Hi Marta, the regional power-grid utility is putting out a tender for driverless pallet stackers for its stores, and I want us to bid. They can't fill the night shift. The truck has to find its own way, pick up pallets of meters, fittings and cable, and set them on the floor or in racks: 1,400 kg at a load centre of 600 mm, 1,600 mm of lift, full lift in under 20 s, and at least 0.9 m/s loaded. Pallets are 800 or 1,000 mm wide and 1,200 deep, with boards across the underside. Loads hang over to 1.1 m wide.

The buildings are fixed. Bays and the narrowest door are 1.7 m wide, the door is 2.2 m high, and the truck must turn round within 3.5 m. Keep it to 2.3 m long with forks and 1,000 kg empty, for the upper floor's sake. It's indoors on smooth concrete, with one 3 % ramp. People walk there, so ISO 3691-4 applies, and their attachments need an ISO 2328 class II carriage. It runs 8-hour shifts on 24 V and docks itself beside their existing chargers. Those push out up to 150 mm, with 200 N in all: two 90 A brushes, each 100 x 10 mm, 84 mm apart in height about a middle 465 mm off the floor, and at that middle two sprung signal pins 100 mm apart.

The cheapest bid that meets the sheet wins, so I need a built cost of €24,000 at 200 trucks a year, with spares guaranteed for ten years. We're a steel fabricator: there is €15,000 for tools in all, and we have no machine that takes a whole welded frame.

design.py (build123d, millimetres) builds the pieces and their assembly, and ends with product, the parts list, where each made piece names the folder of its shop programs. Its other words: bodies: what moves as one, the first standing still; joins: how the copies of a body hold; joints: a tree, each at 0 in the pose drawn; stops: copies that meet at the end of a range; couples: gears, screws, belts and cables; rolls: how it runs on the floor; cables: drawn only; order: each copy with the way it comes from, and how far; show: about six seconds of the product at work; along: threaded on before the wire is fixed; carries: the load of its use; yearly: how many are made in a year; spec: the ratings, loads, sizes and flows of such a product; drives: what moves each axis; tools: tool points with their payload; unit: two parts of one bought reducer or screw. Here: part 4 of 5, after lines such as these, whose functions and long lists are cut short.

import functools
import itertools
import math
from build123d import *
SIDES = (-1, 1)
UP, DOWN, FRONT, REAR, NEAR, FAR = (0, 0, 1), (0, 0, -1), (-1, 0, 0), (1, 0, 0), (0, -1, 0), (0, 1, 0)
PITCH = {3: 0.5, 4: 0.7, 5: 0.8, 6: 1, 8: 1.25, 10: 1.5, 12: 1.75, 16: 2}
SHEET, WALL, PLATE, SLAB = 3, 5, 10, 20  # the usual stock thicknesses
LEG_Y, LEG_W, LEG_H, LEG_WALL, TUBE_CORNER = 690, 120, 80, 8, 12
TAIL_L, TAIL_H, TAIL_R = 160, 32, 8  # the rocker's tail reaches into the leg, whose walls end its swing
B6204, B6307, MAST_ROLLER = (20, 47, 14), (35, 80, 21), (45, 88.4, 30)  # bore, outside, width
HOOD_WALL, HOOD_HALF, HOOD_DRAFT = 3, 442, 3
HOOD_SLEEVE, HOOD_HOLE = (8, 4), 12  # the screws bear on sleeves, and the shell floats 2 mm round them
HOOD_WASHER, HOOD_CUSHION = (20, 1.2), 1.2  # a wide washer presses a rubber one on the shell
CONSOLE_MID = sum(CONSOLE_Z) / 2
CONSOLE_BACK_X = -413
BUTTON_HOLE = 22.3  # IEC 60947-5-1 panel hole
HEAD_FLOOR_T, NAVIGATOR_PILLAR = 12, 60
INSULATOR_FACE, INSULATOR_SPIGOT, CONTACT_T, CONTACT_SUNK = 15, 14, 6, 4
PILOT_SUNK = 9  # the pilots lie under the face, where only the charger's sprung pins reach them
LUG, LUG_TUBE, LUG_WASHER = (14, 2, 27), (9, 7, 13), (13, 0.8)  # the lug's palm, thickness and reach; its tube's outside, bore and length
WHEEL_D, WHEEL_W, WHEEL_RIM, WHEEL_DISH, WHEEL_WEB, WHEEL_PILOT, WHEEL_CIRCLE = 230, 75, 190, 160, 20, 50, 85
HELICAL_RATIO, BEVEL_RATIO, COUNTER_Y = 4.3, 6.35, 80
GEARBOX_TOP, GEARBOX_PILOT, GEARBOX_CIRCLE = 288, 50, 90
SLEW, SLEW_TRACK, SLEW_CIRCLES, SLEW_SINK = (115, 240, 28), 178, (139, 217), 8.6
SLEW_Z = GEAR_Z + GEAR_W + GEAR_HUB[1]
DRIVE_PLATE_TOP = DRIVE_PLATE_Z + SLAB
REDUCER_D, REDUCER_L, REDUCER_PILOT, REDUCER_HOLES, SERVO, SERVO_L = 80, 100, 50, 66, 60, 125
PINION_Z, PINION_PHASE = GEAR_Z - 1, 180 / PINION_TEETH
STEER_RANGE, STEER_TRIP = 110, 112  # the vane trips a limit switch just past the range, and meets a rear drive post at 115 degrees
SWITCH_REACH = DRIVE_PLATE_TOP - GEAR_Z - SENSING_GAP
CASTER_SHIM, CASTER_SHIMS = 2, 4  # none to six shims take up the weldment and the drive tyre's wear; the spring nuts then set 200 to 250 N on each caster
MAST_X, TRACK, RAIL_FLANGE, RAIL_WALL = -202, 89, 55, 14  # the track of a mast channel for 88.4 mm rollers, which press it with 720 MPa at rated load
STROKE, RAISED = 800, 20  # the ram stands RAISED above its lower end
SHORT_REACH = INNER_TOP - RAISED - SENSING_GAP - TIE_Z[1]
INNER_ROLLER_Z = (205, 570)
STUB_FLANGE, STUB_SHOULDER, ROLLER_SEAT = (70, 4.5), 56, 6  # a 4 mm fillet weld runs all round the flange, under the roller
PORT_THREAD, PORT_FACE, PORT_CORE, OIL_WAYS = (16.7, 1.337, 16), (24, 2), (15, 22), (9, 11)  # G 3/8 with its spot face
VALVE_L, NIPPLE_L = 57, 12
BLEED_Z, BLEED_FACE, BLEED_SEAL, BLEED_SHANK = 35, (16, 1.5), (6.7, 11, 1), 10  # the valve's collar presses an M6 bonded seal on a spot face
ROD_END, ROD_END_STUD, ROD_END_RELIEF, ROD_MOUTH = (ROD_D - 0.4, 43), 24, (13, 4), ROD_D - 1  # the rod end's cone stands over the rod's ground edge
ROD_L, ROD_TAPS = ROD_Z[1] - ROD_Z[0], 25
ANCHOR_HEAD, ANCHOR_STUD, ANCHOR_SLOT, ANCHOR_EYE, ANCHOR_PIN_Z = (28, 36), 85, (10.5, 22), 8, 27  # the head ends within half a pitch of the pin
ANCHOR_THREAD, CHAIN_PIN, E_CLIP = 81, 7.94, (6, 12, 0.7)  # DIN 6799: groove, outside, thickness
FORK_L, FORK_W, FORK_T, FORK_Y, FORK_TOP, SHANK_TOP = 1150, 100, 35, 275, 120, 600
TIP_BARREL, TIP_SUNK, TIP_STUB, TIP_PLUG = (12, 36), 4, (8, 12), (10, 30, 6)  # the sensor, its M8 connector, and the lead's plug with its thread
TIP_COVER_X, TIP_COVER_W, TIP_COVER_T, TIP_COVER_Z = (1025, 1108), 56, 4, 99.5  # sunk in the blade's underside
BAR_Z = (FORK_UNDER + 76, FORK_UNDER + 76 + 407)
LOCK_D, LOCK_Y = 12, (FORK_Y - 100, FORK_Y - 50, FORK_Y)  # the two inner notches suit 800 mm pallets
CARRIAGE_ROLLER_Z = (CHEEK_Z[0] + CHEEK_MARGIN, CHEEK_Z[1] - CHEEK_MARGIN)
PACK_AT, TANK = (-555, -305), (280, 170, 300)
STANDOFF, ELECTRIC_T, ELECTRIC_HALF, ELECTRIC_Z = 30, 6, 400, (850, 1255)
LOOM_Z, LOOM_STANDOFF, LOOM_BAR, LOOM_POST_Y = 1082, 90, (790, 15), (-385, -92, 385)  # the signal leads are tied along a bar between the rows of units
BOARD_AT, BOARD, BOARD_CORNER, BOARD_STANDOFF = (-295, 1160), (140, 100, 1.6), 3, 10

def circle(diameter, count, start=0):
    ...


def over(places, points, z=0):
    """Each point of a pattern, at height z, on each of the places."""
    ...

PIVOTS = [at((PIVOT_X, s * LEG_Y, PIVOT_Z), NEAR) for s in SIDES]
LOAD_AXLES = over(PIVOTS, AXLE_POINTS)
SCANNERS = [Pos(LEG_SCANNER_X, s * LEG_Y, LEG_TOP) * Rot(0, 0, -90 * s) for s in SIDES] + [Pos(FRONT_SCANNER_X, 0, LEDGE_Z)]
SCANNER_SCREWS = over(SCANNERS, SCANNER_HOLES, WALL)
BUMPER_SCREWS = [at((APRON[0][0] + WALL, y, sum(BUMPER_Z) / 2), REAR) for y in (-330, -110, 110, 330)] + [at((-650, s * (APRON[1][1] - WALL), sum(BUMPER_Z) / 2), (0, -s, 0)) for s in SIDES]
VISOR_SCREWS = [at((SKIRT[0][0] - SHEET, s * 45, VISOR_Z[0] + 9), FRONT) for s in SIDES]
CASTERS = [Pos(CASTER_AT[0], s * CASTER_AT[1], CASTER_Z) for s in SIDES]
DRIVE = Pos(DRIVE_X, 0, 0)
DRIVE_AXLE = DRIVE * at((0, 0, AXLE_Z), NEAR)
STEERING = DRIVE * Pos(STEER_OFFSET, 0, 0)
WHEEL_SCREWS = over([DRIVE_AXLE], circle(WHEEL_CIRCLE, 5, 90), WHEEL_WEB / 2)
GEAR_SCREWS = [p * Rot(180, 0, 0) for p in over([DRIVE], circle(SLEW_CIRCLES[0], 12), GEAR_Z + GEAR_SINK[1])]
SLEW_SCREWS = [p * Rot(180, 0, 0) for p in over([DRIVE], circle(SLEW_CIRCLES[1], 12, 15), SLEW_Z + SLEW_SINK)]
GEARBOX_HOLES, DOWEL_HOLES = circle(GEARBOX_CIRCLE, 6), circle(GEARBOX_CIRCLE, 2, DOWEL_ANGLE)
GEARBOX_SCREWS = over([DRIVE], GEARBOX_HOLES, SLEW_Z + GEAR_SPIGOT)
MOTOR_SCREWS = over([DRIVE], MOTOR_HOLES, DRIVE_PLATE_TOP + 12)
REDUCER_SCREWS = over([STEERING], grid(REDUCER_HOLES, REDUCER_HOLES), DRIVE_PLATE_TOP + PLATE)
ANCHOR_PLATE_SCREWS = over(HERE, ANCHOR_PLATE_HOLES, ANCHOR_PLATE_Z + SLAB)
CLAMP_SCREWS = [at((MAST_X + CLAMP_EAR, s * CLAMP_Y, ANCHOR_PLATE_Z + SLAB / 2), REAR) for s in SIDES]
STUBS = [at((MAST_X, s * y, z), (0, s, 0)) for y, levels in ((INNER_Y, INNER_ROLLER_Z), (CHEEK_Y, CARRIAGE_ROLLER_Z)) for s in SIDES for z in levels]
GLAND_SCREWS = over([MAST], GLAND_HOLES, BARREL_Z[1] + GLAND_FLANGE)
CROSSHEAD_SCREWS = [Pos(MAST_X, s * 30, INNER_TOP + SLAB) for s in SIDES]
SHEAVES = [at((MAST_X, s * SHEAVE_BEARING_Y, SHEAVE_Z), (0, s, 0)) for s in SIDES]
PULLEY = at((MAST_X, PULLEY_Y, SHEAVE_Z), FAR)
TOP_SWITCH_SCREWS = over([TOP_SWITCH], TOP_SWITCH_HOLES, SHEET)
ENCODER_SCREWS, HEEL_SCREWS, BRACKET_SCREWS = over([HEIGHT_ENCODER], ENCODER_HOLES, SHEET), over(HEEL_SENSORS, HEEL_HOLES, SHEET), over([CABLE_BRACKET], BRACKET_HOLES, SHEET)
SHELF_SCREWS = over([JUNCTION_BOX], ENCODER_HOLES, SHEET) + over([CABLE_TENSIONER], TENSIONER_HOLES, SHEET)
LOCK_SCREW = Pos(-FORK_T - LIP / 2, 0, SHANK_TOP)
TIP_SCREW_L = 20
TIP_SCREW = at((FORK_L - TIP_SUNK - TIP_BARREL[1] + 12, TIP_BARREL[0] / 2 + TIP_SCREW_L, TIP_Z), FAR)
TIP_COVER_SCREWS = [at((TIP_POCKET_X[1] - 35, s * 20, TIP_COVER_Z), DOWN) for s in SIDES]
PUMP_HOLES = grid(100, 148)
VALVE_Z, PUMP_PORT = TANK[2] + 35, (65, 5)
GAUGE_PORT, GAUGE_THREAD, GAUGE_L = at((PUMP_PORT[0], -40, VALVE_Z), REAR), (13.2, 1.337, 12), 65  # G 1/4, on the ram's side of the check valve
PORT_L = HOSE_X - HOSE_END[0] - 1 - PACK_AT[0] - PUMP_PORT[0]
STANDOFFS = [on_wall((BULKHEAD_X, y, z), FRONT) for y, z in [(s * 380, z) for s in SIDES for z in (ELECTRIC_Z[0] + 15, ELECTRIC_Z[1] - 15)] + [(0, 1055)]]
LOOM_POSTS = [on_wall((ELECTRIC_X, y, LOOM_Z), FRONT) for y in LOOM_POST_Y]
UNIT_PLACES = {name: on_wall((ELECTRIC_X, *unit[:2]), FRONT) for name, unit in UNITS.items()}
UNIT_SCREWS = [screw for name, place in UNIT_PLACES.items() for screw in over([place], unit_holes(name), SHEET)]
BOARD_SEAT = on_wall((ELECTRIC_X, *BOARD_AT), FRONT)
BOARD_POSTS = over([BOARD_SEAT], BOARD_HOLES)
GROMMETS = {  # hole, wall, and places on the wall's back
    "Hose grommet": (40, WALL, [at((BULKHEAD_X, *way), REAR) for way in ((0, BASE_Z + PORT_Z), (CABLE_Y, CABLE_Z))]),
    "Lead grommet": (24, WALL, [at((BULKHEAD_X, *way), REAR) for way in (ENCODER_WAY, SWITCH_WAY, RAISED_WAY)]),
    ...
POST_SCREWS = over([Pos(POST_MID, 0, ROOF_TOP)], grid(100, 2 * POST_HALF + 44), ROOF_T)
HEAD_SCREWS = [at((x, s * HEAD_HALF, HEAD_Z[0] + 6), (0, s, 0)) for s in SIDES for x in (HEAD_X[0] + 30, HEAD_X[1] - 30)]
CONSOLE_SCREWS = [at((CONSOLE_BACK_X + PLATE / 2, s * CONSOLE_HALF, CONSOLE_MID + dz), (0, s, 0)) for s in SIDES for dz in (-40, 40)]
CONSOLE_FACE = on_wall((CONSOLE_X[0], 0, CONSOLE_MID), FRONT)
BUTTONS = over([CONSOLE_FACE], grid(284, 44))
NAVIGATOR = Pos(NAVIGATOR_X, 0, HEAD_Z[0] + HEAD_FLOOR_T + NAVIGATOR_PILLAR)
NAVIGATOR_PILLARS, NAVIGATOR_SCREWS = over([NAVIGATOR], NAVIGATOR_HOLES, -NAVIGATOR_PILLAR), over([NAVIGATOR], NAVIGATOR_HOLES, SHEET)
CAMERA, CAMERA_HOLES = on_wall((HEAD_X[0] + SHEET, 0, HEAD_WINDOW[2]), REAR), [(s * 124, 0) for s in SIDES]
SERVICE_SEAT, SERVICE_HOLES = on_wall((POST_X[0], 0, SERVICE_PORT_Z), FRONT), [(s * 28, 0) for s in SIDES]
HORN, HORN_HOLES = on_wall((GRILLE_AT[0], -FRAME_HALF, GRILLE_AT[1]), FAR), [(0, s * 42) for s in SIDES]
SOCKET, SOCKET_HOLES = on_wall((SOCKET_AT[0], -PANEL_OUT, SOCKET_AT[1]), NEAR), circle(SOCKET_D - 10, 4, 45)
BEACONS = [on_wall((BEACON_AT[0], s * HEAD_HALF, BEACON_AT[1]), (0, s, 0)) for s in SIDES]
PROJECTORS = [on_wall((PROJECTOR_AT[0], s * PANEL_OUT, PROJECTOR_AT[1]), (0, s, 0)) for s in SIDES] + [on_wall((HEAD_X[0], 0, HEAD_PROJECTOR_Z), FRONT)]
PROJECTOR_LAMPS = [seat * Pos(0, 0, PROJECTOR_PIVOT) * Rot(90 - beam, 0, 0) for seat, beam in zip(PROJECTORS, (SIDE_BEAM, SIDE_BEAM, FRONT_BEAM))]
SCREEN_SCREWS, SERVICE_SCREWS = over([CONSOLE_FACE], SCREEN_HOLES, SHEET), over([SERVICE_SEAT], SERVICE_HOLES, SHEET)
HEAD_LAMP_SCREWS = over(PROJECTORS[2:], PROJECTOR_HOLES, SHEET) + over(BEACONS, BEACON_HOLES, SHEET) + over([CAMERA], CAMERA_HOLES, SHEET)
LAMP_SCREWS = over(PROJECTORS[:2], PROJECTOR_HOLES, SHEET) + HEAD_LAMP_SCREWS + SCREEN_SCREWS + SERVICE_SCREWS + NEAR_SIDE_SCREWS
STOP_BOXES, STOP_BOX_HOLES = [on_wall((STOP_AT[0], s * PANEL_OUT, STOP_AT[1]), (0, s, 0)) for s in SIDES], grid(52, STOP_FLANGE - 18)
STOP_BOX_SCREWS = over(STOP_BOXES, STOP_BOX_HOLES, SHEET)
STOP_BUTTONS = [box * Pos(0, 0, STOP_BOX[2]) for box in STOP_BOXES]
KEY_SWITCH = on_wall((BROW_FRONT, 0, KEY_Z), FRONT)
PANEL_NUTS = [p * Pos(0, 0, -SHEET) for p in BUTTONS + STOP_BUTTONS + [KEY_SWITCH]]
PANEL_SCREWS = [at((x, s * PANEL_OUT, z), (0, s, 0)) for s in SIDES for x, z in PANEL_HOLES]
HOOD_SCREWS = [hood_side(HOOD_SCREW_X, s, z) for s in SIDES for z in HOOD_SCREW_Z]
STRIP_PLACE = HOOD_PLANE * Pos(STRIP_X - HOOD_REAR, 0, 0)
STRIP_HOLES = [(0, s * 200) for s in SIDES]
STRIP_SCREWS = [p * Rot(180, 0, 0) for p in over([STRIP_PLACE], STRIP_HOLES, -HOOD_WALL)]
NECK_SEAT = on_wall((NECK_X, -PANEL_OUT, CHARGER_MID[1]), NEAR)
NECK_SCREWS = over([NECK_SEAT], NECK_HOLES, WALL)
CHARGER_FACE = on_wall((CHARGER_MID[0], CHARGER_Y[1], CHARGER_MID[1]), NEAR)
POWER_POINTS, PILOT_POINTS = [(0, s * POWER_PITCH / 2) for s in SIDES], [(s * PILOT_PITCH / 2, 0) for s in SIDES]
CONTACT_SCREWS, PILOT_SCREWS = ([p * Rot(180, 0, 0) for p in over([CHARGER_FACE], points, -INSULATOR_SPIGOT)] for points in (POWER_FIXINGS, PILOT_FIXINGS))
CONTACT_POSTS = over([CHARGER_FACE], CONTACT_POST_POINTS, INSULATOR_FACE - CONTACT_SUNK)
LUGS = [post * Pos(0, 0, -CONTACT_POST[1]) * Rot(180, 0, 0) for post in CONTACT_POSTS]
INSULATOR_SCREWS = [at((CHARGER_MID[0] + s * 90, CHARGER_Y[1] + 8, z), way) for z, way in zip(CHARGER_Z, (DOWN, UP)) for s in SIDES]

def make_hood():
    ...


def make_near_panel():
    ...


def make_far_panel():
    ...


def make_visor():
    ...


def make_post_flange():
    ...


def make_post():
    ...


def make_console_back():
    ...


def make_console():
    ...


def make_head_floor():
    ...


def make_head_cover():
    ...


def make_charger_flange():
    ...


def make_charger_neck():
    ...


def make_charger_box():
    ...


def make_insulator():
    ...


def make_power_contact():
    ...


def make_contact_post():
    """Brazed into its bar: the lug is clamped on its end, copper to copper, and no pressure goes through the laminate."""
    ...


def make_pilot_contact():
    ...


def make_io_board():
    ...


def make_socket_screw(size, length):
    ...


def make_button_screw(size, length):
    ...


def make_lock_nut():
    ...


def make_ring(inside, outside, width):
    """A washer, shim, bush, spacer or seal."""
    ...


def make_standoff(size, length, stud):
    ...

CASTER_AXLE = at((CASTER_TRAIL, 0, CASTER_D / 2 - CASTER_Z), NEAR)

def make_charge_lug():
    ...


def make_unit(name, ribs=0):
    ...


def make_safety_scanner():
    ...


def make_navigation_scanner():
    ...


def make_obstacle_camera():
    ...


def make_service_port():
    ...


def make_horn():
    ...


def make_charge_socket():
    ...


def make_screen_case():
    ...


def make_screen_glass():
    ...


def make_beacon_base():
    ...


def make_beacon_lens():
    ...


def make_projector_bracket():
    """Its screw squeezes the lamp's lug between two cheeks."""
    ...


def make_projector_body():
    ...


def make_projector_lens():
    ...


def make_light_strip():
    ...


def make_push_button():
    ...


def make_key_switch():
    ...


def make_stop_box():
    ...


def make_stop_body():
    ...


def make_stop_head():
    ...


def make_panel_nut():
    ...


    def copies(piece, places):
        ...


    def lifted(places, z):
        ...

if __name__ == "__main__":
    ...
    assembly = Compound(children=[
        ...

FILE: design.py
        UNIT_PLACES["pump"] * make_unit("pump", 5),  # Pump controller-1
        UNIT_PLACES["converter"] * make_unit("converter"),  # Converter-1
        UNIT_PLACES["switch"] * make_unit("switch"),  # Network switch-1
        UNIT_PLACES["computer"] * make_unit("computer", 5),  # Vehicle computer-1
        UNIT_PLACES["safety"] * make_unit("safety"),  # Safety controller-1
        UNIT_PLACES["gyro"] * make_unit("gyro"),  # Inertial sensor-1
        *copies(make_socket_screw(4, 8), UNIT_SCREWS),  # Unit screw
        *copies(make_standoff(3, BOARD_STANDOFF, 6), BOARD_POSTS),  # Board standoff
        BOARD_SEAT * Pos(0, 0, BOARD_STANDOFF) * make_io_board(),  # IO board-1
        *copies(make_socket_screw(3, 6), lifted(BOARD_POSTS, BOARD_STANDOFF + BOARD[2])),  # Board screw
        Location() * make_post_flange(),  # Post flange-1
        Location() * make_post(),  # Post-1

        *copies(make_console_back(), [Pos(CONSOLE_BACK_X, 0, CONSOLE_MID) * Rot(turn, 0, 0) * Plane.YZ.location for turn in (180, 0)]),  # Console back
        Location() * make_head_floor(),  # Head floor-1
        *copies(make_socket_screw(8, 16), POST_SCREWS),  # Post screw
        Location() * make_console(),  # Console-1
        CONSOLE_FACE * make_screen_case(),  # Screen case-1
        CONSOLE_FACE * make_screen_glass(),  # Screen glass-1
        *copies(make_push_button(), BUTTONS),  # Push button
        SERVICE_SEAT * make_service_port(),  # Service port-1
        *copies(make_standoff(4, NAVIGATOR_PILLAR, 8), NAVIGATOR_PILLARS),  # Scanner pillar
        NAVIGATOR * make_navigation_scanner(),  # Navigation scanner-1
        CAMERA * make_obstacle_camera(),  # Obstacle camera-1
        Location() * make_head_cover(),  # Head cover-1
        *copies(make_beacon_base(), BEACONS),  # Beacon base
        *copies(make_beacon_lens(), BEACONS),  # Beacon lens
        *copies(make_projector_bracket(), PROJECTORS),  # Projector bracket
        *copies(make_projector_body(), PROJECTOR_LAMPS),  # Projector body
        *copies(make_projector_lens(), PROJECTOR_LAMPS),  # Projector lens
        *copies(make_button_screw(3, 6), LAMP_SCREWS),  # Lamp screw
        *copies(make_button_screw(4, 8), VISOR_SCREWS + STRIP_SCREWS + STOP_BOX_SCREWS),  # Trim screw
        *copies(make_button_screw(4, 12), HEAD_SCREWS + CONSOLE_SCREWS + INSULATOR_SCREWS),  # Cover screw
        *copies(make_safety_scanner(), SCANNERS),  # Safety scanner
        *copies(make_socket_screw(4, 12), SCANNER_SCREWS),  # Scanner screw
        Location() * make_visor(),  # Visor-1
        Location() * make_near_panel(),  # Near panel-1
        Location() * make_far_panel(),  # Far panel-1
        *copies(make_button_screw(5, 10), PANEL_SCREWS),  # Panel screw
        HORN * make_horn(),  # Horn-1
        SOCKET * make_charge_socket(),  # Charge socket-1
        *copies(make_stop_box(), STOP_BOXES),  # Stop box
        *copies(make_ring(BUTTON_HOLE, 70, 1), STOP_BUTTONS),  # Stop ring
        *copies(make_stop_body(), lifted(STOP_BUTTONS, 1)),  # Stop button body
        *copies(make_stop_head(), lifted(STOP_BUTTONS, 1)),  # Stop button head
        *copies(make_panel_nut(), PANEL_NUTS),  # Panel nut
        NECK_SEAT * make_charger_flange(),  # Charger flange-1
        *copies(make_button_screw(5, 16), NECK_SCREWS),  # Charger screw
        *copies(make_lock_nut(), [screw * Pos(0, 0, -WALL - SHEET) * Rot(180, 0, 0) for screw in NECK_SCREWS]),  # Charger nut
        NECK_SEAT * Pos(0, 0, WALL) * make_charger_neck(),  # Charger neck-1
        Location() * make_charger_box(),  # Charger box-1
        CHARGER_FACE * make_insulator(),  # Insulator-1
        *copies(make_power_contact(), over([CHARGER_FACE], POWER_POINTS, INSULATOR_FACE - CONTACT_SUNK)),  # Power contact
        *copies(make_pilot_contact(), over([CHARGER_FACE], PILOT_POINTS, INSULATOR_FACE - PILOT_SUNK)),  # Pilot contact
        *copies(make_socket_screw(5, 30), CONTACT_SCREWS),  # Contact screw
        *copies(make_socket_screw(5, 25), PILOT_SCREWS),  # Pilot screw
        *copies(make_contact_post(), CONTACT_POSTS),  # Contact post
        *copies(make_charge_lug(), LUGS),  # Charge lug
        *copies(make_ring(8.4, *LUG_WASHER), lifted(LUGS, LUG[1])),  # Lug washer
        *copies(make_socket_screw(8, 16), lifted(LUGS, LUG[1] + LUG_WASHER[1])),  # Lug screw
        Location() * make_hood(),  # Hood-1
        *copies(make_ring(5.2, *HOOD_SLEEVE), lifted(HOOD_SCREWS, -HOOD_WALL)),  # Hood sleeve
        *copies(make_ring(HOOD_SLEEVE[0], HOOD_WASHER[0], HOOD_CUSHION), lifted(HOOD_SCREWS, HOOD_SLEEVE[1] - HOOD_WALL - HOOD_CUSHION)),  # Hood cushion
        *copies(make_ring(5.3, *HOOD_WASHER), lifted(HOOD_SCREWS, HOOD_SLEEVE[1] - HOOD_WALL)),  # Hood washer
        *copies(make_button_screw(5, 12), lifted(HOOD_SCREWS, HOOD_SLEEVE[1] - HOOD_WALL + HOOD_WASHER[1])),  # Hood screw
        STRIP_PLACE * make_light_strip(),  # Light strip-1
        KEY_SWITCH * make_key_switch(),  # Key switch-1
    ])


# ---------------------------------------------------------------- product
def named(piece, *numbers):
    return [f"{piece}-{n}" for n in numbers]


def span(piece, first, last):
    return named(piece, *range(first, last + 1))


def spot(place, x=0, y=0, z=0):
    return [round(v, 2) for v in (place * Pos(x, y, z)).position]


def way_of(place):
    return [round(v, 4) for v in place.z_axis.direction]


def thread(size, start, end, male=False, pitch=None):
    return {"male": male, "d": size, "pitch": pitch or PITCH[size], "from": list(start), "to": list(end)}


def tapped(size, points, z0, z1):
    return [thread(size, (x, y, z0), (x, y, z1)) for x, y in points]


def made(material, finish, *pieces, **more):
    return {piece: {"folder": piece.lower().replace(" ", "_"), "material": material, "finish": finish, **more} for piece in pieces}


def unit(name, material, finish, grams, **more):
    return {"bought": name, "material": material, "finish": finish, "grams": grams, **more}


def pillar(size, length, stud, material, finish, grams):
    threads = [thread(size, (0, 0, 0), (0, 0, -stud), True), thread(size, (0, 0, length), (0, 0, round(length - 2.3 * size, 1)))]
    return unit(f"spacer pillar M{size} x {length} with stud, {material}", material, finish, grams, threads=threads)


S235, S355, C45, ALLOY = "mild steel S235", "structural steel S355", "steel C45", "alloy steel 42CrMo4"
GREY, BLACK = "#4a484e paint", "#2e2d31 paint"
SLEWING = "bolted crossed roller bearing 115 x 240 x 28, static 135 kN"
GEARBOX = "vertical drive gearbox, helical and spiral bevel, 27.31:1, 1200 kg"
TRACTION = "permanent-magnet servo motor 24 V 2.5 kW, 7.96 Nm, 3000 rpm, with 16 Nm spring brake and two-channel safety encoder"
STEER = "servo motor 24 V 400 W, 1.27 Nm, 3000 rpm, two-channel absolute safety encoder, with planetary reducer 80:1"
CASTER = "sprung swivel caster 150 x 50, polyurethane, preload adjustable from 100 to 600 N, 20 N/mm, 400 kg on its stop after 12 mm"
PACK = "hydraulic power unit: DC motor 24 V 2.2 kW, 3.7 cc gear pump, 160 bar, 14 L, check, relief and lowering valves, pressure-compensated lowering throttle 8 L/min, G 1/4 gauge port"
LOAD_ROLLER, DRIVE_WHEEL = "polyurethane load roller 80 x 70, steel core, 700 kg", "polyurethane drive wheel 230 x 75, five holes, 1200 kg"
ROLLER = "mast roller bearing 45 x 88.4 x 30, cylindrical rollers, sealed, static 72 kN"
BALL_JOINT, CABLE_PULLEY = "spherical washer with seat DIN 6319 C and D, size 17, hardened, 73 kN", "mast cable pulley 140 x 20, nylon, with ball bearing 6204-2RS"
SCREEN_UNIT, BEACON, PROJECTOR = "touch screen 10 inch 24 V 6 W", "LED turn lamp 24 V 3 W, amber", "LED floor line projector 24 V 9 W, red, with swivel bracket"
STOP = "short-body emergency stop switch, 22 mm, red mushroom 40 mm, 2 NC, 24 V"
M22 = [thread(22, (0, 0, -14), (0, 0, -0.5), True, 1.5)]
PIECES = {
    **made(S355, GREY, "Cross member", "Leg", "Keel", "Bulkhead", "Mast pad", "Ram pad"),
    **made(S235, GREY, "Leg cap", "Leg nose", "Deck", "Skirt", "Ledge", "Apron", "Gusset", "Stile", "Hood tab", "Battery keeper", "Roof", "Caster pad", "Drive post",
           "Near panel", "Far panel", "Visor", "Post flange", "Post", "Console back", "Console", "Head floor", "Head cover", "Charger flange", "Charger neck", "Charger box"),
    **made(S355, BLACK, "Mast foot", "Outer rail", "Mast tie", "Anchor beam", "Inner rail", "Inner tie", "Mast cap", "Roller stub", "Anchor plate", "Barrel clamp",
           "Upper bar", "Lower bar", "Carriage cheek", "Carriage shelf", "Sensor hanger", "Cylinder base", "Cylinder barrel", "Cylinder collar"),
    **made(S355, "zinc steel", "Rocker", "Drive plate", "Steering vane"),
    **made(S235, "zinc steel", "Caster shim", "Tip cover"),
    **made(C45, "blackened steel", "Load axle", "Pivot pin", "Crosshead", "Sheave spacer", "Sheave"),
    **made(ALLOY, "blackened steel", "Steering gear", "Steering pinion", "Sheave shaft"),
    **made(ALLOY, "blackened steel", "Chain anchor", threads=[thread(16, (0, 0, -ANCHOR_STUD), (0, 0, ANCHOR_THREAD - ANCHOR_STUD), True)]),
    **made("acetal (POM)", "white plastic", "Thrust pad"),
    **made("cast iron", "cast iron", "Cylinder gland", "Piston"),
    **made("hardened shaft steel", "chrome", "Piston rod", threads=[thread(16, (0, 0, z), (0, 0, z + way * ROD_TAPS)) for z, way in ((0, 1), (ROD_L, -1))]),
    **made(C45, "blackened steel", "Rod end", threads=[thread(16, (0, 0, -ROD_END_STUD), (0, 0, -ROD_END_RELIEF[1]), True)]),
    **made("ABS", "#e3a400 paint", "Hood"),
    **made("phenolic laminate", "#4f9a4c plastic", "Insulator"),
    **made("copper", "copper", "Power contact", "Pilot contact", "Contact post"),
    **made("aluminium 5052-H32", "aluminium", "Electric panel"),
    **made("aluminium 6061-T6", "aluminium", "Loom bar"),
    **made("FR4", "green", "IO board"),
    # Steel screws are class 8.8 or better, and go in with medium threadlocker. The gearbox screws are class 10.9, tightened to 35 Nm.
    **{piece: {"bought": size} for piece, size in {
        "Pivot screw": "ISO4026 M6x12", "Axle screw": "ISO4026 M5x10", "Bumper screw": "ISO4762 M6x16", "Caster bolt": "ISO4017 M10x30", "Drive plate screw": "ISO4762 M12x45", "Slewing screw": "ISO4762 M8x35",
        "Gearbox screw": "ISO4762 M8x50", "Wheel screw": "ISO4762 M12x35", "Motor screw": "ISO4762 M10x25", "Reducer screw": "ISO4762 M6x25", "Pinion screw": "ISO4762 M6x16",
        "Chain pin clip": "DIN6799 6", "Mast washer": "ISO7089 M16", "Mast bolt": "ISO4017 M16x40", "Tie screw": "ISO4762 M12x35", "Mast screw": "ISO4762 M12x40",
        "Gland screw": "ISO4762 M6x30", "Piston stud": "ISO4026 M16x40", "Rod screw": "ISO4762 M10x70", "Clamp screw": "ISO4762 M8x35", "Anchor nut": "ISO4032 M16",
        "Sensor screw": "ISO4762 M4x10", "Fork lock screw": "ISO4017 M12x45", "Lug screw": "ISO4762 M8x16", "Foot screw": "ISO4762 M8x12", "Electric panel screw": "ISO4762 M5x16",
        "Unit screw": "ISO4762 M4x8", "Board screw": "ISO4762 M3x6", "Post screw": "ISO4762 M8x16", "Pump screw": "ISO4762 M8x16", "Scanner screw": "ISO4762 M4x12", "Charger nut": "ISO7040 M5",
        "Tip screw": "ISO4026 M6x20", "Tip cover screw": "ISO10642 M4x12"}.items()},
    **{piece: {"bought": size, "material": "brass", "finish": "brass"} for piece, size in {"Contact screw": "ISO4762 M5x30", "Pilot screw": "ISO4762 M5x25"}.items()},
    **{piece: {"bought": size, "finish": "blackened steel"} for piece, size in {
        "Lamp screw": "ISO7380 M3x6", "Trim screw": "ISO7380 M4x8", "Cover screw": "ISO7380 M4x12", "Panel screw": "ISO7380 M5x10", "Hood screw": "ISO7380 M5x12", "Charger screw": "ISO7380 M5x16"}.items()},
    "Rocker bush": unit("wrapped composite bush 20 x 23 x 10", "bronze", "bronze", 8),
    "Wheel bearing inner": unit("sealed ball bearing 6204-2RS", "bearing steel", "steel", 40),
    "Wheel bearing outer": unit("sealed ball bearing 6204-2RS", "bearing steel", "steel", 66),
    "Load hub": unit(LOAD_ROLLER, "steel", "blackened steel", 850),
    "Load tyre": unit(LOAD_ROLLER, "polyurethane", "#8c7a62 plastic", 170),
    "Drive hub": unit(DRIVE_WHEEL, "cast iron", "black paint", 7000),
    "Drive tyre": unit(DRIVE_WHEEL, "polyurethane", "#8c7a62 plastic", 1200),
    "Hood sleeve": unit("spacer sleeve 5.2 x 8 x 4", "steel", "zinc steel", 0.9),
    "Hood cushion": unit("rubber washer 8 x 20 x 1.2", "rubber EPDM", "black rubber", 0.4),
    "Hood washer": unit("penny washer 5.3 x 20 x 1.2", "steel", "#e3a400 paint", 2.8),
    "Fork": unit("forged fork arm ISO 2328 class II A, 1150 x 100 x 35, 800 kg at 600 mm, tested to ISO 2330, with sensor bore, plug pocket and lead groove", ALLOY, "#57565a paint", 43400,
                 threads=[thread(LOCK_D, spot(LOCK_SCREW), spot(LOCK_SCREW, z=BAR_Z[1] - SHANK_TOP)), thread(6, spot(TIP_SCREW), spot(TIP_SCREW, z=-TIP_SCREW_L)),
                          *[thread(4, spot(screw, z=-TIP_COVER_T), spot(screw, z=-TIP_COVER_T - 10)) for screw in TIP_COVER_SCREWS]]),
    "Tie shim": unit("pack of slotted alignment shims 50 x 50, slot 13, leaves of 0.5 to 3 mm", "stainless steel 304", "steel", 130),
    "Tie washer": unit("heavy washer DIN 6340 13 x 35 x 5", "steel", "blackened steel", 33),
    **{piece: unit(f"rubber grommet for a {hole} mm hole in {wall} mm plate", "rubber NBR", "black rubber", round(hole / 5)) for piece, (hole, wall, _) in GROMMETS.items()},
    "Axle shim": unit("support washer DIN 988 S 20 x 28 x 2", "steel", "steel", 5),
    "Axle spacer": unit("bearing spacer sleeve 20.2 x 26 x 42", "steel", "steel", 69),
    "Bumper": unit("safety switch edge 30 x 60 on aluminium rail, 2 channels", "rubber", "#1d1c1f rubber", 2600,
                   threads=[thread(6, spot(s, z=-WALL), spot(s, z=-WALL - 12)) for s in BUMPER_SCREWS]),
    "Caster plate": unit(CASTER, "steel", "zinc steel", 1900),
    "Caster fork": unit(CASTER, "steel", "zinc steel", 3600),
    "Caster wheel": unit(CASTER, "polyurethane", "#8c7a62 plastic", 2600),
    "Slewing bearing outer": unit(SLEWING, "bearing steel", "ground steel", 3971),
    "Slewing bearing inner": unit(SLEWING, "bearing steel", "ground steel", 2829, threads=tapped(8, circle(SLEW_CIRCLES[0], 12), 0, SLEW[2])),
    "Gear dowel": unit("diamond locating dowel pin, shank 8 m6 x 15, head 7.9 x 15, hardened and ground", "steel", "steel", 10.4),
    "Gearbox case": unit(GEARBOX, "cast iron", "grey paint", 15000, threads=tapped(8, GEARBOX_HOLES, GEARBOX_TOP, GEARBOX_TOP - 16)),
    "Gearbox input": unit(GEARBOX, "steel", "steel", 300),
    "Gearbox countershaft": unit(GEARBOX, "steel", "steel", 2500),
    "Gearbox output": unit(GEARBOX, "steel", "steel", 4500, threads=tapped(12, circle(WHEEL_CIRCLE, 5, 90), WHEEL_WEB / 2, 25)),
    "Traction stator": unit(TRACTION, "aluminium", "black paint", 11000),
    "Traction rotor": unit(TRACTION, "steel", "steel", 5000),
    "Traction brake": unit(TRACTION, "steel", "zinc steel", 3450),
    "Traction encoder": unit(TRACTION, "aluminium", "black plastic", 200),
    "Steering reducer case": unit(STEER, "steel", "aluminium", 1900),
    "Steering reducer output": unit(STEER, "steel", "steel", 1300, threads=tapped(6, [(0, 0)], PINION_Z + 0.5 - DRIVE_PLATE_TOP, PINION_Z + 18.5 - DRIVE_PLATE_TOP)),
    "Steering stator": unit(STEER, "aluminium", "black paint", 1000),
    "Steering rotor": unit(STEER, "steel", "steel", 400),
    "Pinion washer": unit("shaft end washer 6.4 x 28 x 2", "steel", "zinc steel", 9),
    "Limit switch": unit("inductive proximity switch M12 x 1, long, 4 mm range, 24 V", "brass", "nickel", 45, threads=[thread(12, (0, 0, 0), (0, 0, -SWITCH_REACH), True, 1)]),
    "Lowered switch": unit("inductive proximity switch M12 x 1, 4 mm range, 24 V", "brass", "nickel", 35, threads=[thread(12, (0, 0, 0), (0, 0, -SHORT_REACH), True, 1)]),
    "Raised switch": unit("inductive proximity switch, flanged block, flush, 10 mm range, 24 V", "pa6", "black plastic", 60),
    "Mast roller inner": unit(ROLLER, "bearing steel", "steel", 320),
    "Mast roller outer": unit(ROLLER, "bearing steel", "steel", 680),
    "Roller circlip": unit("shaft circlip DIN 471 45 x 1.75, groove 42.5 x 1.85", "spring steel", "blackened spring steel", 7.2),
    "Pad shim": unit("shim rings 15 x 28, three of 0.5", "steel", "steel", 5),
    "Pulley hub": unit(CABLE_PULLEY, "bearing steel", "steel", 40),
    "Cable pulley": unit(CABLE_PULLEY, "pa6", "white plastic", 300),
    "Pulley circlip": unit("shaft circlip DIN 471 20 x 1.2, groove 19 x 1.3", "spring steel", "blackened spring steel", 1.3),
    "Ball seat": unit(BALL_JOINT, "bearing steel", "blackened steel", 18),
    "Ball washer": unit(BALL_JOINT, "bearing steel", "blackened steel", 13),
    "Rod bush": unit("wrapped composite bush 40 x 44 x 40, PTFE lined, runs dry", "bronze", "bronze", 80),
    "Clamp liner": unit("self-adhesive cellular rubber strip 20 x 8.5, cut to length", "foam", "black rubber", 6),
    "Bleed valve": unit("bleed valve M6 with sealing collar, 250 bar", "steel", "zinc steel", 10, threads=[thread(6, (0, 0, 0), (0, 0, -BLEED_SHANK), True)]),
    "Bleed seal": unit("bonded seal M6, 6.7 x 11 x 1, nitrile, 400 bar", "steel", "zinc steel", 0.4),
    "Hose end": unit("crimped hose end DN10, long 90 degree elbow, G 3/8 swivel nut, 330 bar", "steel", "zinc steel", 130, threads=[thread(PORT_THREAD[0], (0, 0, 0), (0, 0, NIPPLE_L - 1), pitch=PORT_THREAD[1])]),
    "Shaft circlip": unit("shaft circlip DIN 471 35 x 1.5, groove 33 x 1.6", "spring steel", "blackened spring steel", 4),
    "Bore circlip": unit("bore circlip DIN 472 80 x 2.5, groove 83.5 x 2.65", "spring steel", "blackened spring steel", 22),
    "Sheave bearing inner": unit("sealed ball bearing 6307-2RS", "bearing steel", "steel", 170),
    "Sheave bearing outer": unit("sealed ball bearing 6307-2RS", "bearing steel", "steel", 290),
    "Rod wiper": unit("rod wiper 40 x 48 x 5 / 8", "rubber NBR", "black rubber", 3),
    "Piston seal": unit("hydraulic piston seal 55 x 45 x 8 with back-up ring, 250 bar", "rubber NBR", "blue rubber", 7),
    "Guide ring": unit("piston guide tape 9.5 x 2.5, cut to length", "PTFE", "brown plastic", 10),
    "Breather": unit("sintered breather M5", "brass", "brass", 2, threads=[thread(5, (0, 0, 0), (0, 0, -5), True)]),
    "Chain pin": unit("hardened connecting pin of leaf chain LH1223", "alloy steel 42CrMo4", "steel", 14),
    "Cable bracket": unit("cable grip 8 mm on angle bracket", "steel", "zinc steel", 160),
    "Cable tensioner": unit("sprung cable tensioner with 8 mm grip, 40 N, 40 mm of travel", "aluminium", "aluminium", 110),
    "Wire end": unit("draw-wire end fitting M4", "steel", "steel", 3, threads=[thread(4, (0, 0, 0), (0, 0, -7), True)]),
    "Burst valve": unit("hose-burst valve G 3/8 with face seal, 250 bar, shuts at 16 L/min", "steel", "zinc steel", 160,
                        threads=[thread(PORT_THREAD[0], (0, 0, z), (0, 0, z + NIPPLE_L), True, PORT_THREAD[1]) for z in (-NIPPLE_L, VALVE_L)]),
    "Height encoder": unit("draw-wire safety encoder 2 m, two channels and CANopen, 24 V", "aluminium", "aluminium", 500),
    "Junction box": unit("sensor junction box 4 x M8, IP67", "pa6", "black plastic", 180),
    "Heel sensor": unit("photoelectric pallet sensor 24 V", "pa6", "black plastic", 60),
    "Tip sensor": unit("photoelectric sensor, smooth steel barrel 12 mm, M8 connector, 24 V", "stainless steel 304", "black plastic", 20,
                       threads=[thread(TIP_STUB[0], (0, 0, -TIP_BARREL[1]), (0, 0, -TIP_BARREL[1] - TIP_STUB[1]), True, 1)]),
    "Tip plug": unit("keyed M8 plug moulded on the sensor's lead, IP67", "pa6", "black plastic", 5, threads=[thread(TIP_STUB[0], (0, 0, 0), (0, 0, TIP_PLUG[2]), pitch=1)]),
    "Battery": unit("LiFePO4 battery pack 24 V 180 Ah with BMS protection, thermistors and isolator", "steel", "#27406b paint", 60000),
    "Oil tank": unit(PACK, "steel", "black paint", 16000, threads=tapped(8, PUMP_HOLES, TANK[2], TANK[2] - 12)),
    "Pump motor": unit(PACK, "steel", "zinc steel", 13000,
                       threads=[thread(PORT_THREAD[0], *[(PUMP_PORT[0] + PORT_L + x, PUMP_PORT[1], VALVE_Z) for x in (0, NIPPLE_L)], True, PORT_THREAD[1]),
                                thread(GAUGE_THREAD[0], spot(GAUGE_PORT), spot(GAUGE_PORT, z=-GAUGE_THREAD[2] - 3), pitch=GAUGE_THREAD[1])]),
    "Pressure sensor": unit("safety pressure transmitter 250 bar, two channels of 4 to 20 mA, G 1/4 with face seal, 24 V", "stainless steel 304", "steel", 120,
                            threads=[thread(GAUGE_THREAD[0], (0, 0, 0), (0, 0, -GAUGE_THREAD[2]), True, GAUGE_THREAD[1])]),
    "Panel standoff": pillar(5, STANDOFF, 6, "steel", "zinc steel", 12),
    "Loom standoff": pillar(5, LOOM_STANDOFF, 6, "steel", "zinc steel", 38),
    "Scanner pillar": pillar(4, NAVIGATOR_PILLAR, 8, "steel", "zinc steel", 20),
    "Board standoff": pillar(3, BOARD_STANDOFF, 6, "brass", "brass", 2),
    "Main fuse": unit("fuse 300 A 32 V in its holder", "pa6", "black plastic", 200),
    "Branch fuses": unit("fuse block with two strip fuses, 40 A and 15 A, 32 V", "pa6", "black plastic", 90),
    "Sensor fuses": unit("fuse block with three blade fuses, 2 A 32 V, and a common return", "pa6", "black plastic", 60),
    "Contactor": unit("DC contactor 400 A with mirror contact, 24 V coil", "pa6", "black plastic", 1100),
    "Precharge unit": unit("precharge relay 24 V with 4.7 ohm 50 W resistor and fuse", "aluminium", "aluminium", 120),
    "Charge contactor": unit("DC contactor 150 A with auxiliary contact, 24 V coil", "pa6", "black plastic", 600),
    "Charge fuse": unit("fuse 125 A 32 V in its holder", "pa6", "black plastic", 110),
    "Charge socket": unit("shrouded charging socket 24 V 100 A with cap and plug-present switch, 2 NC", "pa6", "#2e2d31 plastic", 220),
    "Charge lug": unit("bare ring terminal 25 mm2, M8", "copper, tinned", "tin", 6.6),
    "Lug washer": unit("conical spring washer 8.4 x 13 x 0.8, drawn flat", "spring steel", "zinc steel", 0.5),
    "Cover socket": unit("keyed latching socket 12 poles with its plug, 24 V 5 A", "pa6", "grey plastic", 40),
    "Traction controller": unit("servo traction controller 24 V, 125 A rated, 350 A peak, CANopen, safe torque off", "aluminium", "black plastic", 1500),
    "Steering controller": unit("servo steering controller 24 V, 25 A rated, 60 A peak, CANopen, safe torque off", "aluminium", "black paint", 700),
    "Pump controller": unit("DC pump motor controller 24 V 250 A, CANopen, safe torque off", "aluminium", "black plastic", 1300),
    "Converter": unit("isolated DC/DC converter 24 V to 24 V 240 W, remote on and off", "aluminium", "aluminium", 600),
    "Network switch": unit("Ethernet switch, 5 ports, with Wi-Fi client 24 V 6 W", "aluminium", "#35506e paint", 450),
    "Vehicle computer": unit("fanless vehicle computer 24 V 25 W", "aluminium", "grey paint", 1500),
    "Safety controller": unit("two-channel safety controller with speed and position monitor and Ethernet, 24 V 8 W", "pa6", "yellow plastic", 400),
    "Inertial sensor": unit("inertial sensor 5 V, USB", "aluminium", "orange paint", 50),
    "Horn": unit("voice warning sounder 24 V 5 W", "ABS", "black plastic", 120),
    "Screen case": unit(SCREEN_UNIT, "ABS", "black plastic", 700),
    "Screen glass": unit(SCREEN_UNIT, "glass", "#9fa3ff plastic", 140),
    "Push button": unit("lit push button 22 mm, 24 V, 1 NO", "pa6", "red plastic", 30, threads=M22),
    "Key switch": unit("key switch 22 mm, 24 V, 1 NO, key comes out in both positions", "brass", "nickel", 70, threads=M22),
    "Stop button body": unit(STOP, "pa6", "black plastic", 42, threads=M22),
    "Stop button head": unit(STOP, "pa6", "red plastic", 14),
    "Stop ring": unit("emergency stop legend ring 70 mm", "PC", "yellow plastic", 4),
    "Stop box": unit("flanged enclosure for one 22 mm button, 76 x 80 x 45", "aluminium", GREY, 190),
    "Panel nut": unit("panel nut M22 x 1.5", "pa6", "grey plastic", 4, threads=[thread(22, (0, 0, 0), (0, 0, -6), pitch=1.5)]),
    "Navigation scanner": unit("navigation laser scanner 360 degrees, 24 V 8 W, Ethernet", "aluminium", "black plastic", 900),
    "Obstacle camera": unit("3D obstacle camera 24 V 5 W, Ethernet", "aluminium", "#141316 plastic", 400),
    "Service port": unit("service socket for a hand pendant, Ethernet, with flap", "pa6", "black plastic", 50),
    "Safety scanner": unit("safety laser scanner 24 V 4 W, 2 channels, 16 switched field sets", "aluminium", "#1d1c1f plastic", 450),
    "Beacon base": unit(BEACON, "ABS", "#4a484e plastic", 90),
    "Beacon lens": unit(BEACON, "PC", "#ffc400 plastic", 60),
    "Projector bracket": unit(PROJECTOR, "aluminium", "black paint", 30),
    "Projector body": unit(PROJECTOR, "aluminium", "black paint", 190),
    "Projector lens": unit(PROJECTOR, "PC", "#ff1040 plastic", 20),
    "Light strip": unit("LED status strip 450 mm with brass inserts, 24 V 5 W", "PC", "#ff2a10 plastic", 90, threads=tapped(4, STRIP_HOLES, 0, 6.5)),
}


def roller_parts(first, last):
    return [copy for piece in ("Roller stub", "Mast roller inner", "Roller circlip", "Pad shim", "Thrust pad") for copy in span(piece, first, last)]


BODIES = {
    "frame": [],
    "steering": ["Slewing bearing inner-1", "Steering gear-1", "Steering vane-1", "Gearbox case-1", *span("Gear dowel", 1, 2), *span("Slewing screw", 13, 24), *span("Gearbox screw", 1, 6)],
    "drive wheel": ["Gearbox output-1", "Drive hub-1", "Drive tyre-1", *span("Wheel screw", 1, 5)],
    "countershaft": ["Gearbox countershaft-1"],
    "traction rotor": ["Traction rotor-1", "Gearbox input-1"],
    "steering pinion": ["Steering reducer output-1", "Steering pinion-1", "Pinion washer-1", "Pinion screw-1"],
    "steering rotor": ["Steering rotor-1"],
    "inner mast": [*span("Inner rail", 1, 2), "Inner tie-1", "Mast cap-1", *roller_parts(1, 4), "Crosshead-1", *span("Mast screw", 1, 2), "Sheave shaft-1", *span("Sheave spacer", 1, 2),
                   *span("Sheave bearing inner", 1, 2), *span("Shaft circlip", 1, 2), "Pulley hub-1", "Pulley circlip-1", "Ball seat-2", "Ball washer-2",
                   "Piston-1", "Piston seal-1", "Guide ring-1", "Piston rod-1", "Rod end-1", "Piston stud-1", "Rod screw-1"],
    "carriage": ["Upper bar-1", "Lower bar-1", *span("Carriage cheek", 1, 2), "Carriage shelf-1", *roller_parts(5, 8), *span("Chain anchor", 3, 4), *span("Chain pin", 3, 4), *span("Chain pin clip", 3, 4), *named("Anchor nut", 3, 4, 7, 8),
                 "Sensor hanger-1", "Junction box-1", "Cable tensioner-1", "Wire end-1", *span("Sensor screw", 3, 10), *span("Tip cover screw", 1, 4),
                 *[c for p in ("Heel sensor", "Fork", "Fork lock screw", "Tip sensor", "Tip screw", "Tip plug", "Tip cover") for c in span(p, 1, 2)]],
    "cable pulley": ["Cable pulley-1"],
    **{f"sheave {n}": [f"{p}-{n}" for p in ("Sheave", "Sheave bearing outer", "Bore circlip")] for n in (1, 2)},
    **{f"mast roller {n}": [f"Mast roller outer-{n}"] for n in range(1, 9)},
    **{f"rocker {n}": [c for p, k in (("Rocker", 2), ("Rocker bush", 2), ("Load axle", 2), ("Wheel bearing inner", 4), ("Axle shim", 4), ("Axle spacer", 2), ("Axle screw", 4)) for c in span(p, k * n - k + 1, k * n)] for n in (1, 2)},
    **{f"load wheel {n}": [f"Load hub-{n}", f"Load tyre-{n}", *span("Wheel bearing outer", 2 * n - 1, 2 * n)] for n in range(1, 5)},
    **{f"caster {n}": [f"Caster fork-{n}"] for n in (1, 2)},
    **{f"caster wheel {n}": [f"Caster wheel-{n}"] for n in (1, 2)},
}


def hinge(name, on, place, moves=None, axis=None, **more):
    return {"name": name, "type": "hinge", "on": on, "moves": moves or name, "at": spot(place), "axis": axis or way_of(place), **more}


TRAVEL = [-RAISED, STROKE - RAISED]
ROCKER_SWING = round(math.degrees(math.asin((LEG_H - 2 * LEG_WALL - TAIL_H) / 2 / (TAIL_L - TAIL_R))), 1)
JOINTS = [
    hinge("steering", "frame", DRIVE * Pos(0, 0, SLEW_Z + SLEW[2] / 2), range=[-STEER_RANGE, STEER_RANGE]),
    hinge("traction", "steering", DRIVE_AXLE, "drive wheel", FAR),
    hinge("countershaft", "steering", DRIVE * Pos(0, COUNTER_Y, 220)),
    hinge("traction rotor", "steering", DRIVE * Pos(0, 0, GEARBOX_TOP)),
    hinge("steering pinion", "frame", STEERING * Pos(0, 0, DRIVE_PLATE_TOP)),
    hinge("steering rotor", "frame", STEERING * Pos(0, 0, DRIVE_PLATE_TOP + REDUCER_L)),
    {"name": "mast stage", "type": "slide", "on": "frame", "moves": "inner mast", "at": [MAST_X, 0, INNER_ROLLER_Z[1]], "axis": UP, "range": TRAVEL},
    {"name": "fork lift", "type": "slide", "on": "inner mast", "moves": "carriage", "at": [MAST_X, 0, CARRIAGE_ROLLER_Z[1]], "axis": UP, "range": TRAVEL},
    *[hinge(f"sheave {n}", "inner mast", place * Pos(0, 0, B6307[2] / 2), axis=FAR) for n, place in enumerate(SHEAVES, 1)],
    hinge("cable pulley", "inner mast", PULLEY * Pos(0, 0, B6204[2] / 2), axis=FAR),
    *[hinge(f"mast roller {n}", "inner mast" if n <= 4 else "carriage", place * Pos(0, 0, ROLLER_SEAT + MAST_ROLLER[2] / 2), axis=FAR) for n, place in enumerate(STUBS, 1)],
    *[hinge(f"rocker {n}", "frame", place, axis=FAR, range=[-ROCKER_SWING, ROCKER_SWING], holds_by="load") for n, place in enumerate(PIVOTS, 1)],
    *[hinge(f"load wheel {n}", f"rocker {(n + 1) // 2}", place, axis=FAR) for n, place in enumerate(LOAD_AXLES, 1)],
    *[hinge(f"caster {n}", "frame", place * Pos(0, 0, -25)) for n, place in enumerate(CASTERS, 1)],
    *[hinge(f"caster wheel {n}", f"caster {n}", place * CASTER_AXLE, axis=FAR) for n, place in enumerate(CASTERS, 1)],
]


def welds(*pairs):
    """MIG fillet welds."""
    return [[a, b, "weld"] for a, others in pairs for b in others]

JOINS = [
    *welds(("Cross member-1", [*span("Leg", 1, 2), *span("Mast pad", 1, 2), "Ram pad-1", *span("Keel", 1, 2), "Bulkhead-1"]),
           *[(f"Leg-{n}", [f"Leg cap-{n}", f"Leg nose-{n}"]) for n in (1, 2)],
           ("Bulkhead-1", ["Deck-1", "Roof-1", "Battery keeper-1", "Ram pad-1", *span("Mast pad", 1, 2), *span("Keel", 1, 2), *span("Gusset", 1, 2)]),
           ("Deck-1", ["Skirt-1", *span("Keel", 1, 2), *span("Gusset", 1, 2), *span("Stile", 1, 2), *span("Caster pad", 1, 2), *span("Drive post", 1, 4)]),
           ("Ledge-1", ["Skirt-1", "Apron-1"]), ("Skirt-1", span("Keel", 1, 2)), *[(f"Stile-{n}", ["Roof-1", *span("Hood tab", 2 * n - 1, 2 * n)]) for n in (1, 2)],
           *[(f"Outer rail-{n}", ["Mast foot-1", "Anchor beam-1", *span("Mast tie", 1, 2)]) for n in (1, 2)],
           *[(f"Inner rail-{n}", ["Inner tie-1", "Mast cap-1", *span("Roller stub", 5 - 2 * n, 6 - 2 * n)]) for n in (1, 2)],
           *[(f"Carriage cheek-{n}", ["Upper bar-1", "Lower bar-1", "Carriage shelf-1", *span("Roller stub", 3 + 2 * n, 4 + 2 * n)]) for n in (1, 2)],
           ("Lower bar-1", ["Carriage shelf-1", "Sensor hanger-1"]), ("Cylinder barrel-1", ["Cylinder base-1", "Cylinder collar-1"]),
           ("Post-1", ["Post flange-1", "Head floor-1", *span("Console back", 1, 2)]), ("Charger neck-1", ["Charger flange-1", "Charger box-1"])),
    *[[f"Rocker bush-{n}", f"Rocker-{n}", "press"] for n in range(1, 5)],
    *[[f"Wheel bearing outer-{n}", f"Load hub-{(n + 1) // 2}", "press"] for n in range(1, 9)],
    *[[f"Gear dowel-{n}", "Steering gear-1", "press"] for n in (1, 2)],
    *[[f"Thrust pad-{n}", f"Roller stub-{n}", "press"] for n in range(1, 9)],  # captive between its shims and the rail
    *[[f"Roller circlip-{n}", f"Roller stub-{n}", "snap"] for n in range(1, 9)],
    *[[f"Shaft circlip-{n}", "Sheave shaft-1", "snap"] for n in (1, 2)],
    *[[f"Sheave bearing outer-{n}", f"Sheave-{n}", "press"] for n in (1, 2)],
    *[[f"Bore circlip-{n}", f"Sheave-{n}", "snap"] for n in (1, 2)],
    *[[f"Chain pin clip-{n}", f"Chain pin-{n}", "snap"] for n in range(1, 5)],
    *[[f"Contact post-{n}", f"Power contact-{n}", "solder"] for n in (1, 2)],  # silver braze
    ["Pulley circlip-1", "Sheave shaft-1", "snap"], ["Rod bush-1", "Cylinder gland-1", "press"],
    ["Clamp liner-1", "Cylinder barrel-1", "glue"], ["Barrel clamp-1", "Clamp liner-1", "clamp"],
]


def put(copies, way=UP, travel=150):
    return {"put": [copies] if isinstance(copies, str) else copies, "from": list(way), "travel": travel}


def driven(piece, places, first=1, travel=100, sign=1):
    """Screws and the like go in along their own axes; those that point the same way share a step."""
    steps = {}
    for n, place in enumerate(places, first):
        steps.setdefault(tuple(sign * v + 0.0 for v in way_of(place)), []).append(f"{piece}-{n}")
    return [put(copies, way, travel) for way, copies in steps.items()]


def group(name, steps, way=UP, travel=150, **more):
    return [{"group": name, "steps": steps}, {**put("@" + name, way, travel), **more}]


def grommet_steps(*pieces):
    return [step for piece in pieces for step in driven(piece, GROMMETS[piece][2], 1, 30, -1)]


def pair(stem, n):
    return [f"{stem} inner-{n}", f"{stem} outer-{n}"]


def rocker_steps(n):
    """Both wheels go between the two rocker plates; the plate with the lower number lies toward +y."""
    plates = [[put(f"Rocker-{k}"), put(f"Rocker bush-{k}", FAR, 30)] for k in (2 * n - 1, 2 * n)]
    steps = [*plates[0], put(span("Load axle", 2 * n - 1, 2 * n), NEAR, 120), put(span("Axle screw", 4 * n - 3, 4 * n - 2), DOWN, 20), put(named("Axle shim", 4 * n - 3, 4 * n - 1), NEAR, 120)]
    for k in (2 * n - 1, 2 * n):
        wheel = [put([f"Load hub-{k}", f"Load tyre-{k}"]), put(pair("Wheel bearing", 2 * k - 1), FAR, 40), put(f"Axle spacer-{k}", NEAR, 70), put(pair("Wheel bearing", 2 * k), NEAR, 40)]
        steps += group(f"load wheel {k}", wheel, NEAR, 120)
    steps += [put(named("Axle shim", 4 * n - 2, 4 * n), NEAR, 40), *group(f"rocker plate {n}", plates[1], NEAR, 40), put(span("Axle screw", 4 * n - 1, 4 * n), DOWN, 20)]
    return [*group(f"tandem {n}", steps, REAR, 25, path=[[25, 0, 0], [0, 0, 150]]), put(f"Pivot pin-{n}", (0, SIDES[n - 1], 0))]


def roller_steps(first, last):
    steps = []
    for n in range(first, last + 1):
        steps += [put(copies, way_of(STUBS[n - 1]), 50) for copies in (pair("Mast roller", n), f"Roller circlip-{n}", f"Pad shim-{n}", f"Thrust pad-{n}")]
    return steps


def anchor_steps(first):
    steps = []
    for n in (first, first + 1):
        steps += group(f"anchor {n}", [put(f"Chain anchor-{n}"), put(f"Chain pin-{n}", FAR, 40), put(f"Chain pin clip-{n}", FRONT, 20), put(f"Anchor nut-{n}", DOWN, 100)], UP, 80)
    return steps + [put(span("Anchor nut", first + 4, first + 5), DOWN, 50)]


def fork_steps(n):
    steps = [put(f"Fork-{n}"), put(f"Tip sensor-{n}", REAR), put(f"Tip screw-{n}", FAR, 50), {**put(f"Tip plug-{n}", FRONT, 10), "path": [[-10, 0, 0], [0, 0, -40]]},
             put(f"Tip cover-{n}", DOWN, 20), put(span("Tip cover screw", 2 * n - 1, 2 * n), DOWN, 20)]
    return group(f"fork {n}", steps, (0, SIDES[n - 1], 0), 130)


def caster_steps(n):
    shims = [put(shim, UP, 20) for shim in span("Caster shim", CASTER_SHIMS * (n - 1) + 1, CASTER_SHIMS * n)]
    return group(f"caster {n}", [put([f"Caster {part}-{n}" for part in ("plate", "fork", "wheel")]), *shims], DOWN, 300)


def projector(n):
    return [f"Projector {part}-{n}" for part in ("bracket", "body", "lens")]


def switch_steps(copies, nut, place):
    return [put(copies, way_of(place), 60), put(f"Panel nut-{nut}", [-v for v in way_of(place)], 50)]


def side_steps(n, panel):
    out = (0, SIDES[n - 1], 0)
    stop = [put(f"Stop box-{n}"), put(f"Stop ring-{n}", out, 20), *switch_steps([f"Stop button body-{n}", f"Stop button head-{n}"], 4 + n, STOP_BUTTONS[n - 1])]
    return [put(panel), *group(f"stop {n}", stop, out, 20), put(span("Trim screw", 4 * n + 1, 4 * n + 4), out, 60),
            put(projector(n), out, 20), put(span("Lamp screw", 2 * n - 1, 2 * n), out, 20)]


CHASSIS = [
    put("Cross member-1"), put("Leg-1", NEAR), put("Leg-2", FAR), put(span("Leg cap", 1, 2), FRONT), put(span("Leg nose", 1, 2), REAR), put([*span("Mast pad", 1, 2), "Ram pad-1"]), put("Bulkhead-1"), put(span("Keel", 1, 2), FRONT),
    *group("deck", [put("Deck-1"), put(span("Caster pad", 1, 2), DOWN), put(span("Drive post", 1, 4))], FRONT, 600),
    *group("skirt", [put("Ledge-1"), put("Skirt-1"), put("Apron-1", DOWN)], FRONT, 400),
    put(span("Gusset", 1, 2), FRONT, 450), put("Battery keeper-1", FRONT), put(span("Stile", 1, 2)), put("Roof-1"), put(span("Hood tab", 1, 4), FRONT)]
DRIVE_UNIT = [
    put("Drive plate-1"), put(pair("Slewing bearing", 1), DOWN), *driven("Slewing screw", SLEW_SCREWS), put("Steering gear-1", DOWN), *driven("Slewing screw", GEAR_SCREWS, 13), put(span("Gear dowel", 1, 2), DOWN, 40), put("Steering vane-1", DOWN),
    put([f"Gearbox {part}-1" for part in ("case", "input", "countershaft", "output")], DOWN), *driven("Gearbox screw", GEARBOX_SCREWS),
    put(["Drive hub-1", "Drive tyre-1"], NEAR, 200), *driven("Wheel screw", WHEEL_SCREWS),
    put([f"Traction {part}-1" for part in ("stator", "rotor", "brake", "encoder")]), *driven("Motor screw", MOTOR_SCREWS),
    put([f"Steering {part}-1" for part in ("reducer case", "reducer output", "stator", "rotor")]), *driven("Reducer screw", REDUCER_SCREWS),
    put("Steering pinion-1", DOWN, 50), put("Pinion washer-1", DOWN, 30), put("Pinion screw-1", DOWN, 30), put(span("Limit switch", 1, 3))]
CYLINDER = [
    put("Cylinder barrel-1"), put("Cylinder base-1", DOWN), put("Cylinder collar-1"), put("Bleed seal-1", REAR, 20), put("Bleed valve-1", REAR, 20),
    *group("ram", [put("Piston rod-1"), put("Rod end-1"), put("Piston stud-1", DOWN), put("Piston-1", DOWN), put("Piston seal-1", DOWN, 40), {"put": ["Guide ring-1"], "in_place": "wound"}], UP, 1000),
    *group("gland", [put("Cylinder gland-1"), put("Rod bush-1", DOWN, 50), put("Rod wiper-1", UP, 30)], UP, 250), *driven("Gland screw", GLAND_SCREWS), put("Breather-1", FAR, 20)]
CROSSHEAD_STEPS = [
    put("Crosshead-1"), put(["Ball seat-2", "Ball washer-2"], DOWN, 60), put("Sheave shaft-1", FAR, 200),
    *[step for n, out in ((1, NEAR), (2, FAR)) for step in (
        put(f"Sheave spacer-{n}", out, 130), *group(f"sheave {n}", [put(f"Sheave-{n}"), put(pair("Sheave bearing", n), out, 50), put(f"Bore circlip-{n}", out, 30)], out, 130), put(f"Shaft circlip-{n}", out, 100))],
    put(["Pulley hub-1", "Cable pulley-1"], FAR, 40), put("Pulley circlip-1", FAR, 20)]
CARRIAGE = [
    put("Lower bar-1"), put(["Carriage shelf-1", "Sensor hanger-1"], FRONT), put("Carriage cheek-1", NEAR), put("Carriage cheek-2", FAR), put("Upper bar-1", REAR), *driven("Roller stub", STUBS[4:], 5), *roller_steps(5, 8),
    *anchor_steps(3), put(["Junction box-1", "Cable tensioner-1"], UP, 60), put(span("Heel sensor", 1, 2), REAR), *driven("Sensor screw", SHELF_SCREWS + HEEL_SCREWS, 3, 120), put("Wire end-1", DOWN, 20)]
INNER_MAST = [
    put("Mast cap-1"), put(span("Inner rail", 1, 2), DOWN), put("Inner tie-1", FRONT), *driven("Roller stub", STUBS[:4]), *roller_steps(1, 4),
    *group("crosshead", CROSSHEAD_STEPS, REAR), *driven("Mast screw", CROSSHEAD_SCREWS), *group("carriage", CARRIAGE, DOWN, 550),
    *group("cylinder", CYLINDER, DOWN, 40, path=[[0, 0, -40], [0, 0, -1250]]), put("Rod screw-1", REAR)]
MAST_STEPS = [
    put("Mast foot-1"), put(span("Outer rail", 1, 2)), put([*span("Mast tie", 1, 2), "Anchor beam-1"], FRONT), put("Height encoder-1"), *driven("Sensor screw", ENCODER_SCREWS),
    put("Raised switch-1", DOWN, 60), *driven("Sensor screw", TOP_SWITCH_SCREWS, 17),
    put(["Ball seat-1", "Ball washer-1"]), *group("inner mast", INNER_MAST, UP, 1350), {"put": ["Clamp liner-1"], "in_place": "wound"},
    *group("anchor plate", [put("Anchor plate-1"), put("Cable bracket-1"), *driven("Sensor screw", BRACKET_SCREWS, 11, 130)], FRONT), *driven("Mast screw", ANCHOR_PLATE_SCREWS, 3, 50),
    *anchor_steps(1), put("Barrel clamp-1", REAR), *driven("Clamp screw", CLAMP_SCREWS), put("Burst valve-1", FRONT), put("Lowered switch-1", DOWN, 60)]
PANEL_UNITS = ("Main fuse", "Branch fuses", "Sensor fuses", "Contactor", "Precharge unit", "Charge contactor", "Charge fuse", "Traction controller", "Steering controller", "Pump controller",
               "Converter", "Network switch", "Vehicle computer", "Safety controller", "Inertial sensor")
ELECTRICS = [
    put("Electric panel-1"), *grommet_steps("Large panel grommet", "Small panel grommet"), put([f"{p}-1" for p in PANEL_UNITS] + span("Cover socket", 1, 3), FRONT),
    *driven("Unit screw", UNIT_SCREWS), *driven("Board standoff", BOARD_POSTS), put("IO board-1", FRONT), *driven("Board screw", BOARD_POSTS),
    *driven("Loom standoff", LOOM_POSTS), put("Loom bar-1", FRONT), *driven("Electric panel screw", LOOM_POSTS, len(STANDOFFS) + 1)]
POST_STEPS = [
    put("Post-1"), put("Post flange-1", DOWN), put("Head floor-1"), put("Console back-1", NEAR), put("Console back-2", FAR), *grommet_steps("Post grommet"),
    *group("console", [put("Console-1"), put(["Screen case-1", "Screen glass-1"], FRONT), *driven("Lamp screw", SCREEN_SCREWS, 13), put(span("Push button", 1, 4), FRONT), put(span("Panel nut", 1, 4), REAR)], FRONT),
    *driven("Cover screw", CONSOLE_SCREWS, 5), put("Service port-1", FRONT), *driven("Lamp screw", SERVICE_SCREWS, 17),
    *driven("Scanner pillar", NAVIGATOR_PILLARS), put("Navigation scanner-1"), *driven("Sensor screw", NAVIGATOR_SCREWS, 13, 130),
    *group("head", [put("Head cover-1"), put("Obstacle camera-1", REAR, 30), put(projector(3), FRONT), put(["Beacon base-1", "Beacon lens-1"], NEAR), put(["Beacon base-2", "Beacon lens-2"], FAR),
                    *driven("Lamp screw", HEAD_LAMP_SCREWS, 5, 20)], UP, 220),
    *driven("Cover screw", HEAD_SCREWS)]
CONTACTS = [
    put("Insulator-1"), *[step for n in (1, 2) for step in group(f"power bar {n}", [put(f"Power contact-{n}"), put(f"Contact post-{n}", FAR, 20)], NEAR, 50)], put(span("Pilot contact", 1, 2), NEAR),
    *driven("Contact screw", CONTACT_SCREWS), *driven("Pilot screw", PILOT_SCREWS), *[step for piece in ("Charge lug", "Lug washer", "Lug screw") for step in driven(piece, LUGS)]]
CHARGER = [put("Charger flange-1"), put("Charger neck-1", NEAR), put("Charger box-1", NEAR), *group("contacts", CONTACTS, NEAR), *driven("Cover screw", INSULATOR_SCREWS, 9)]
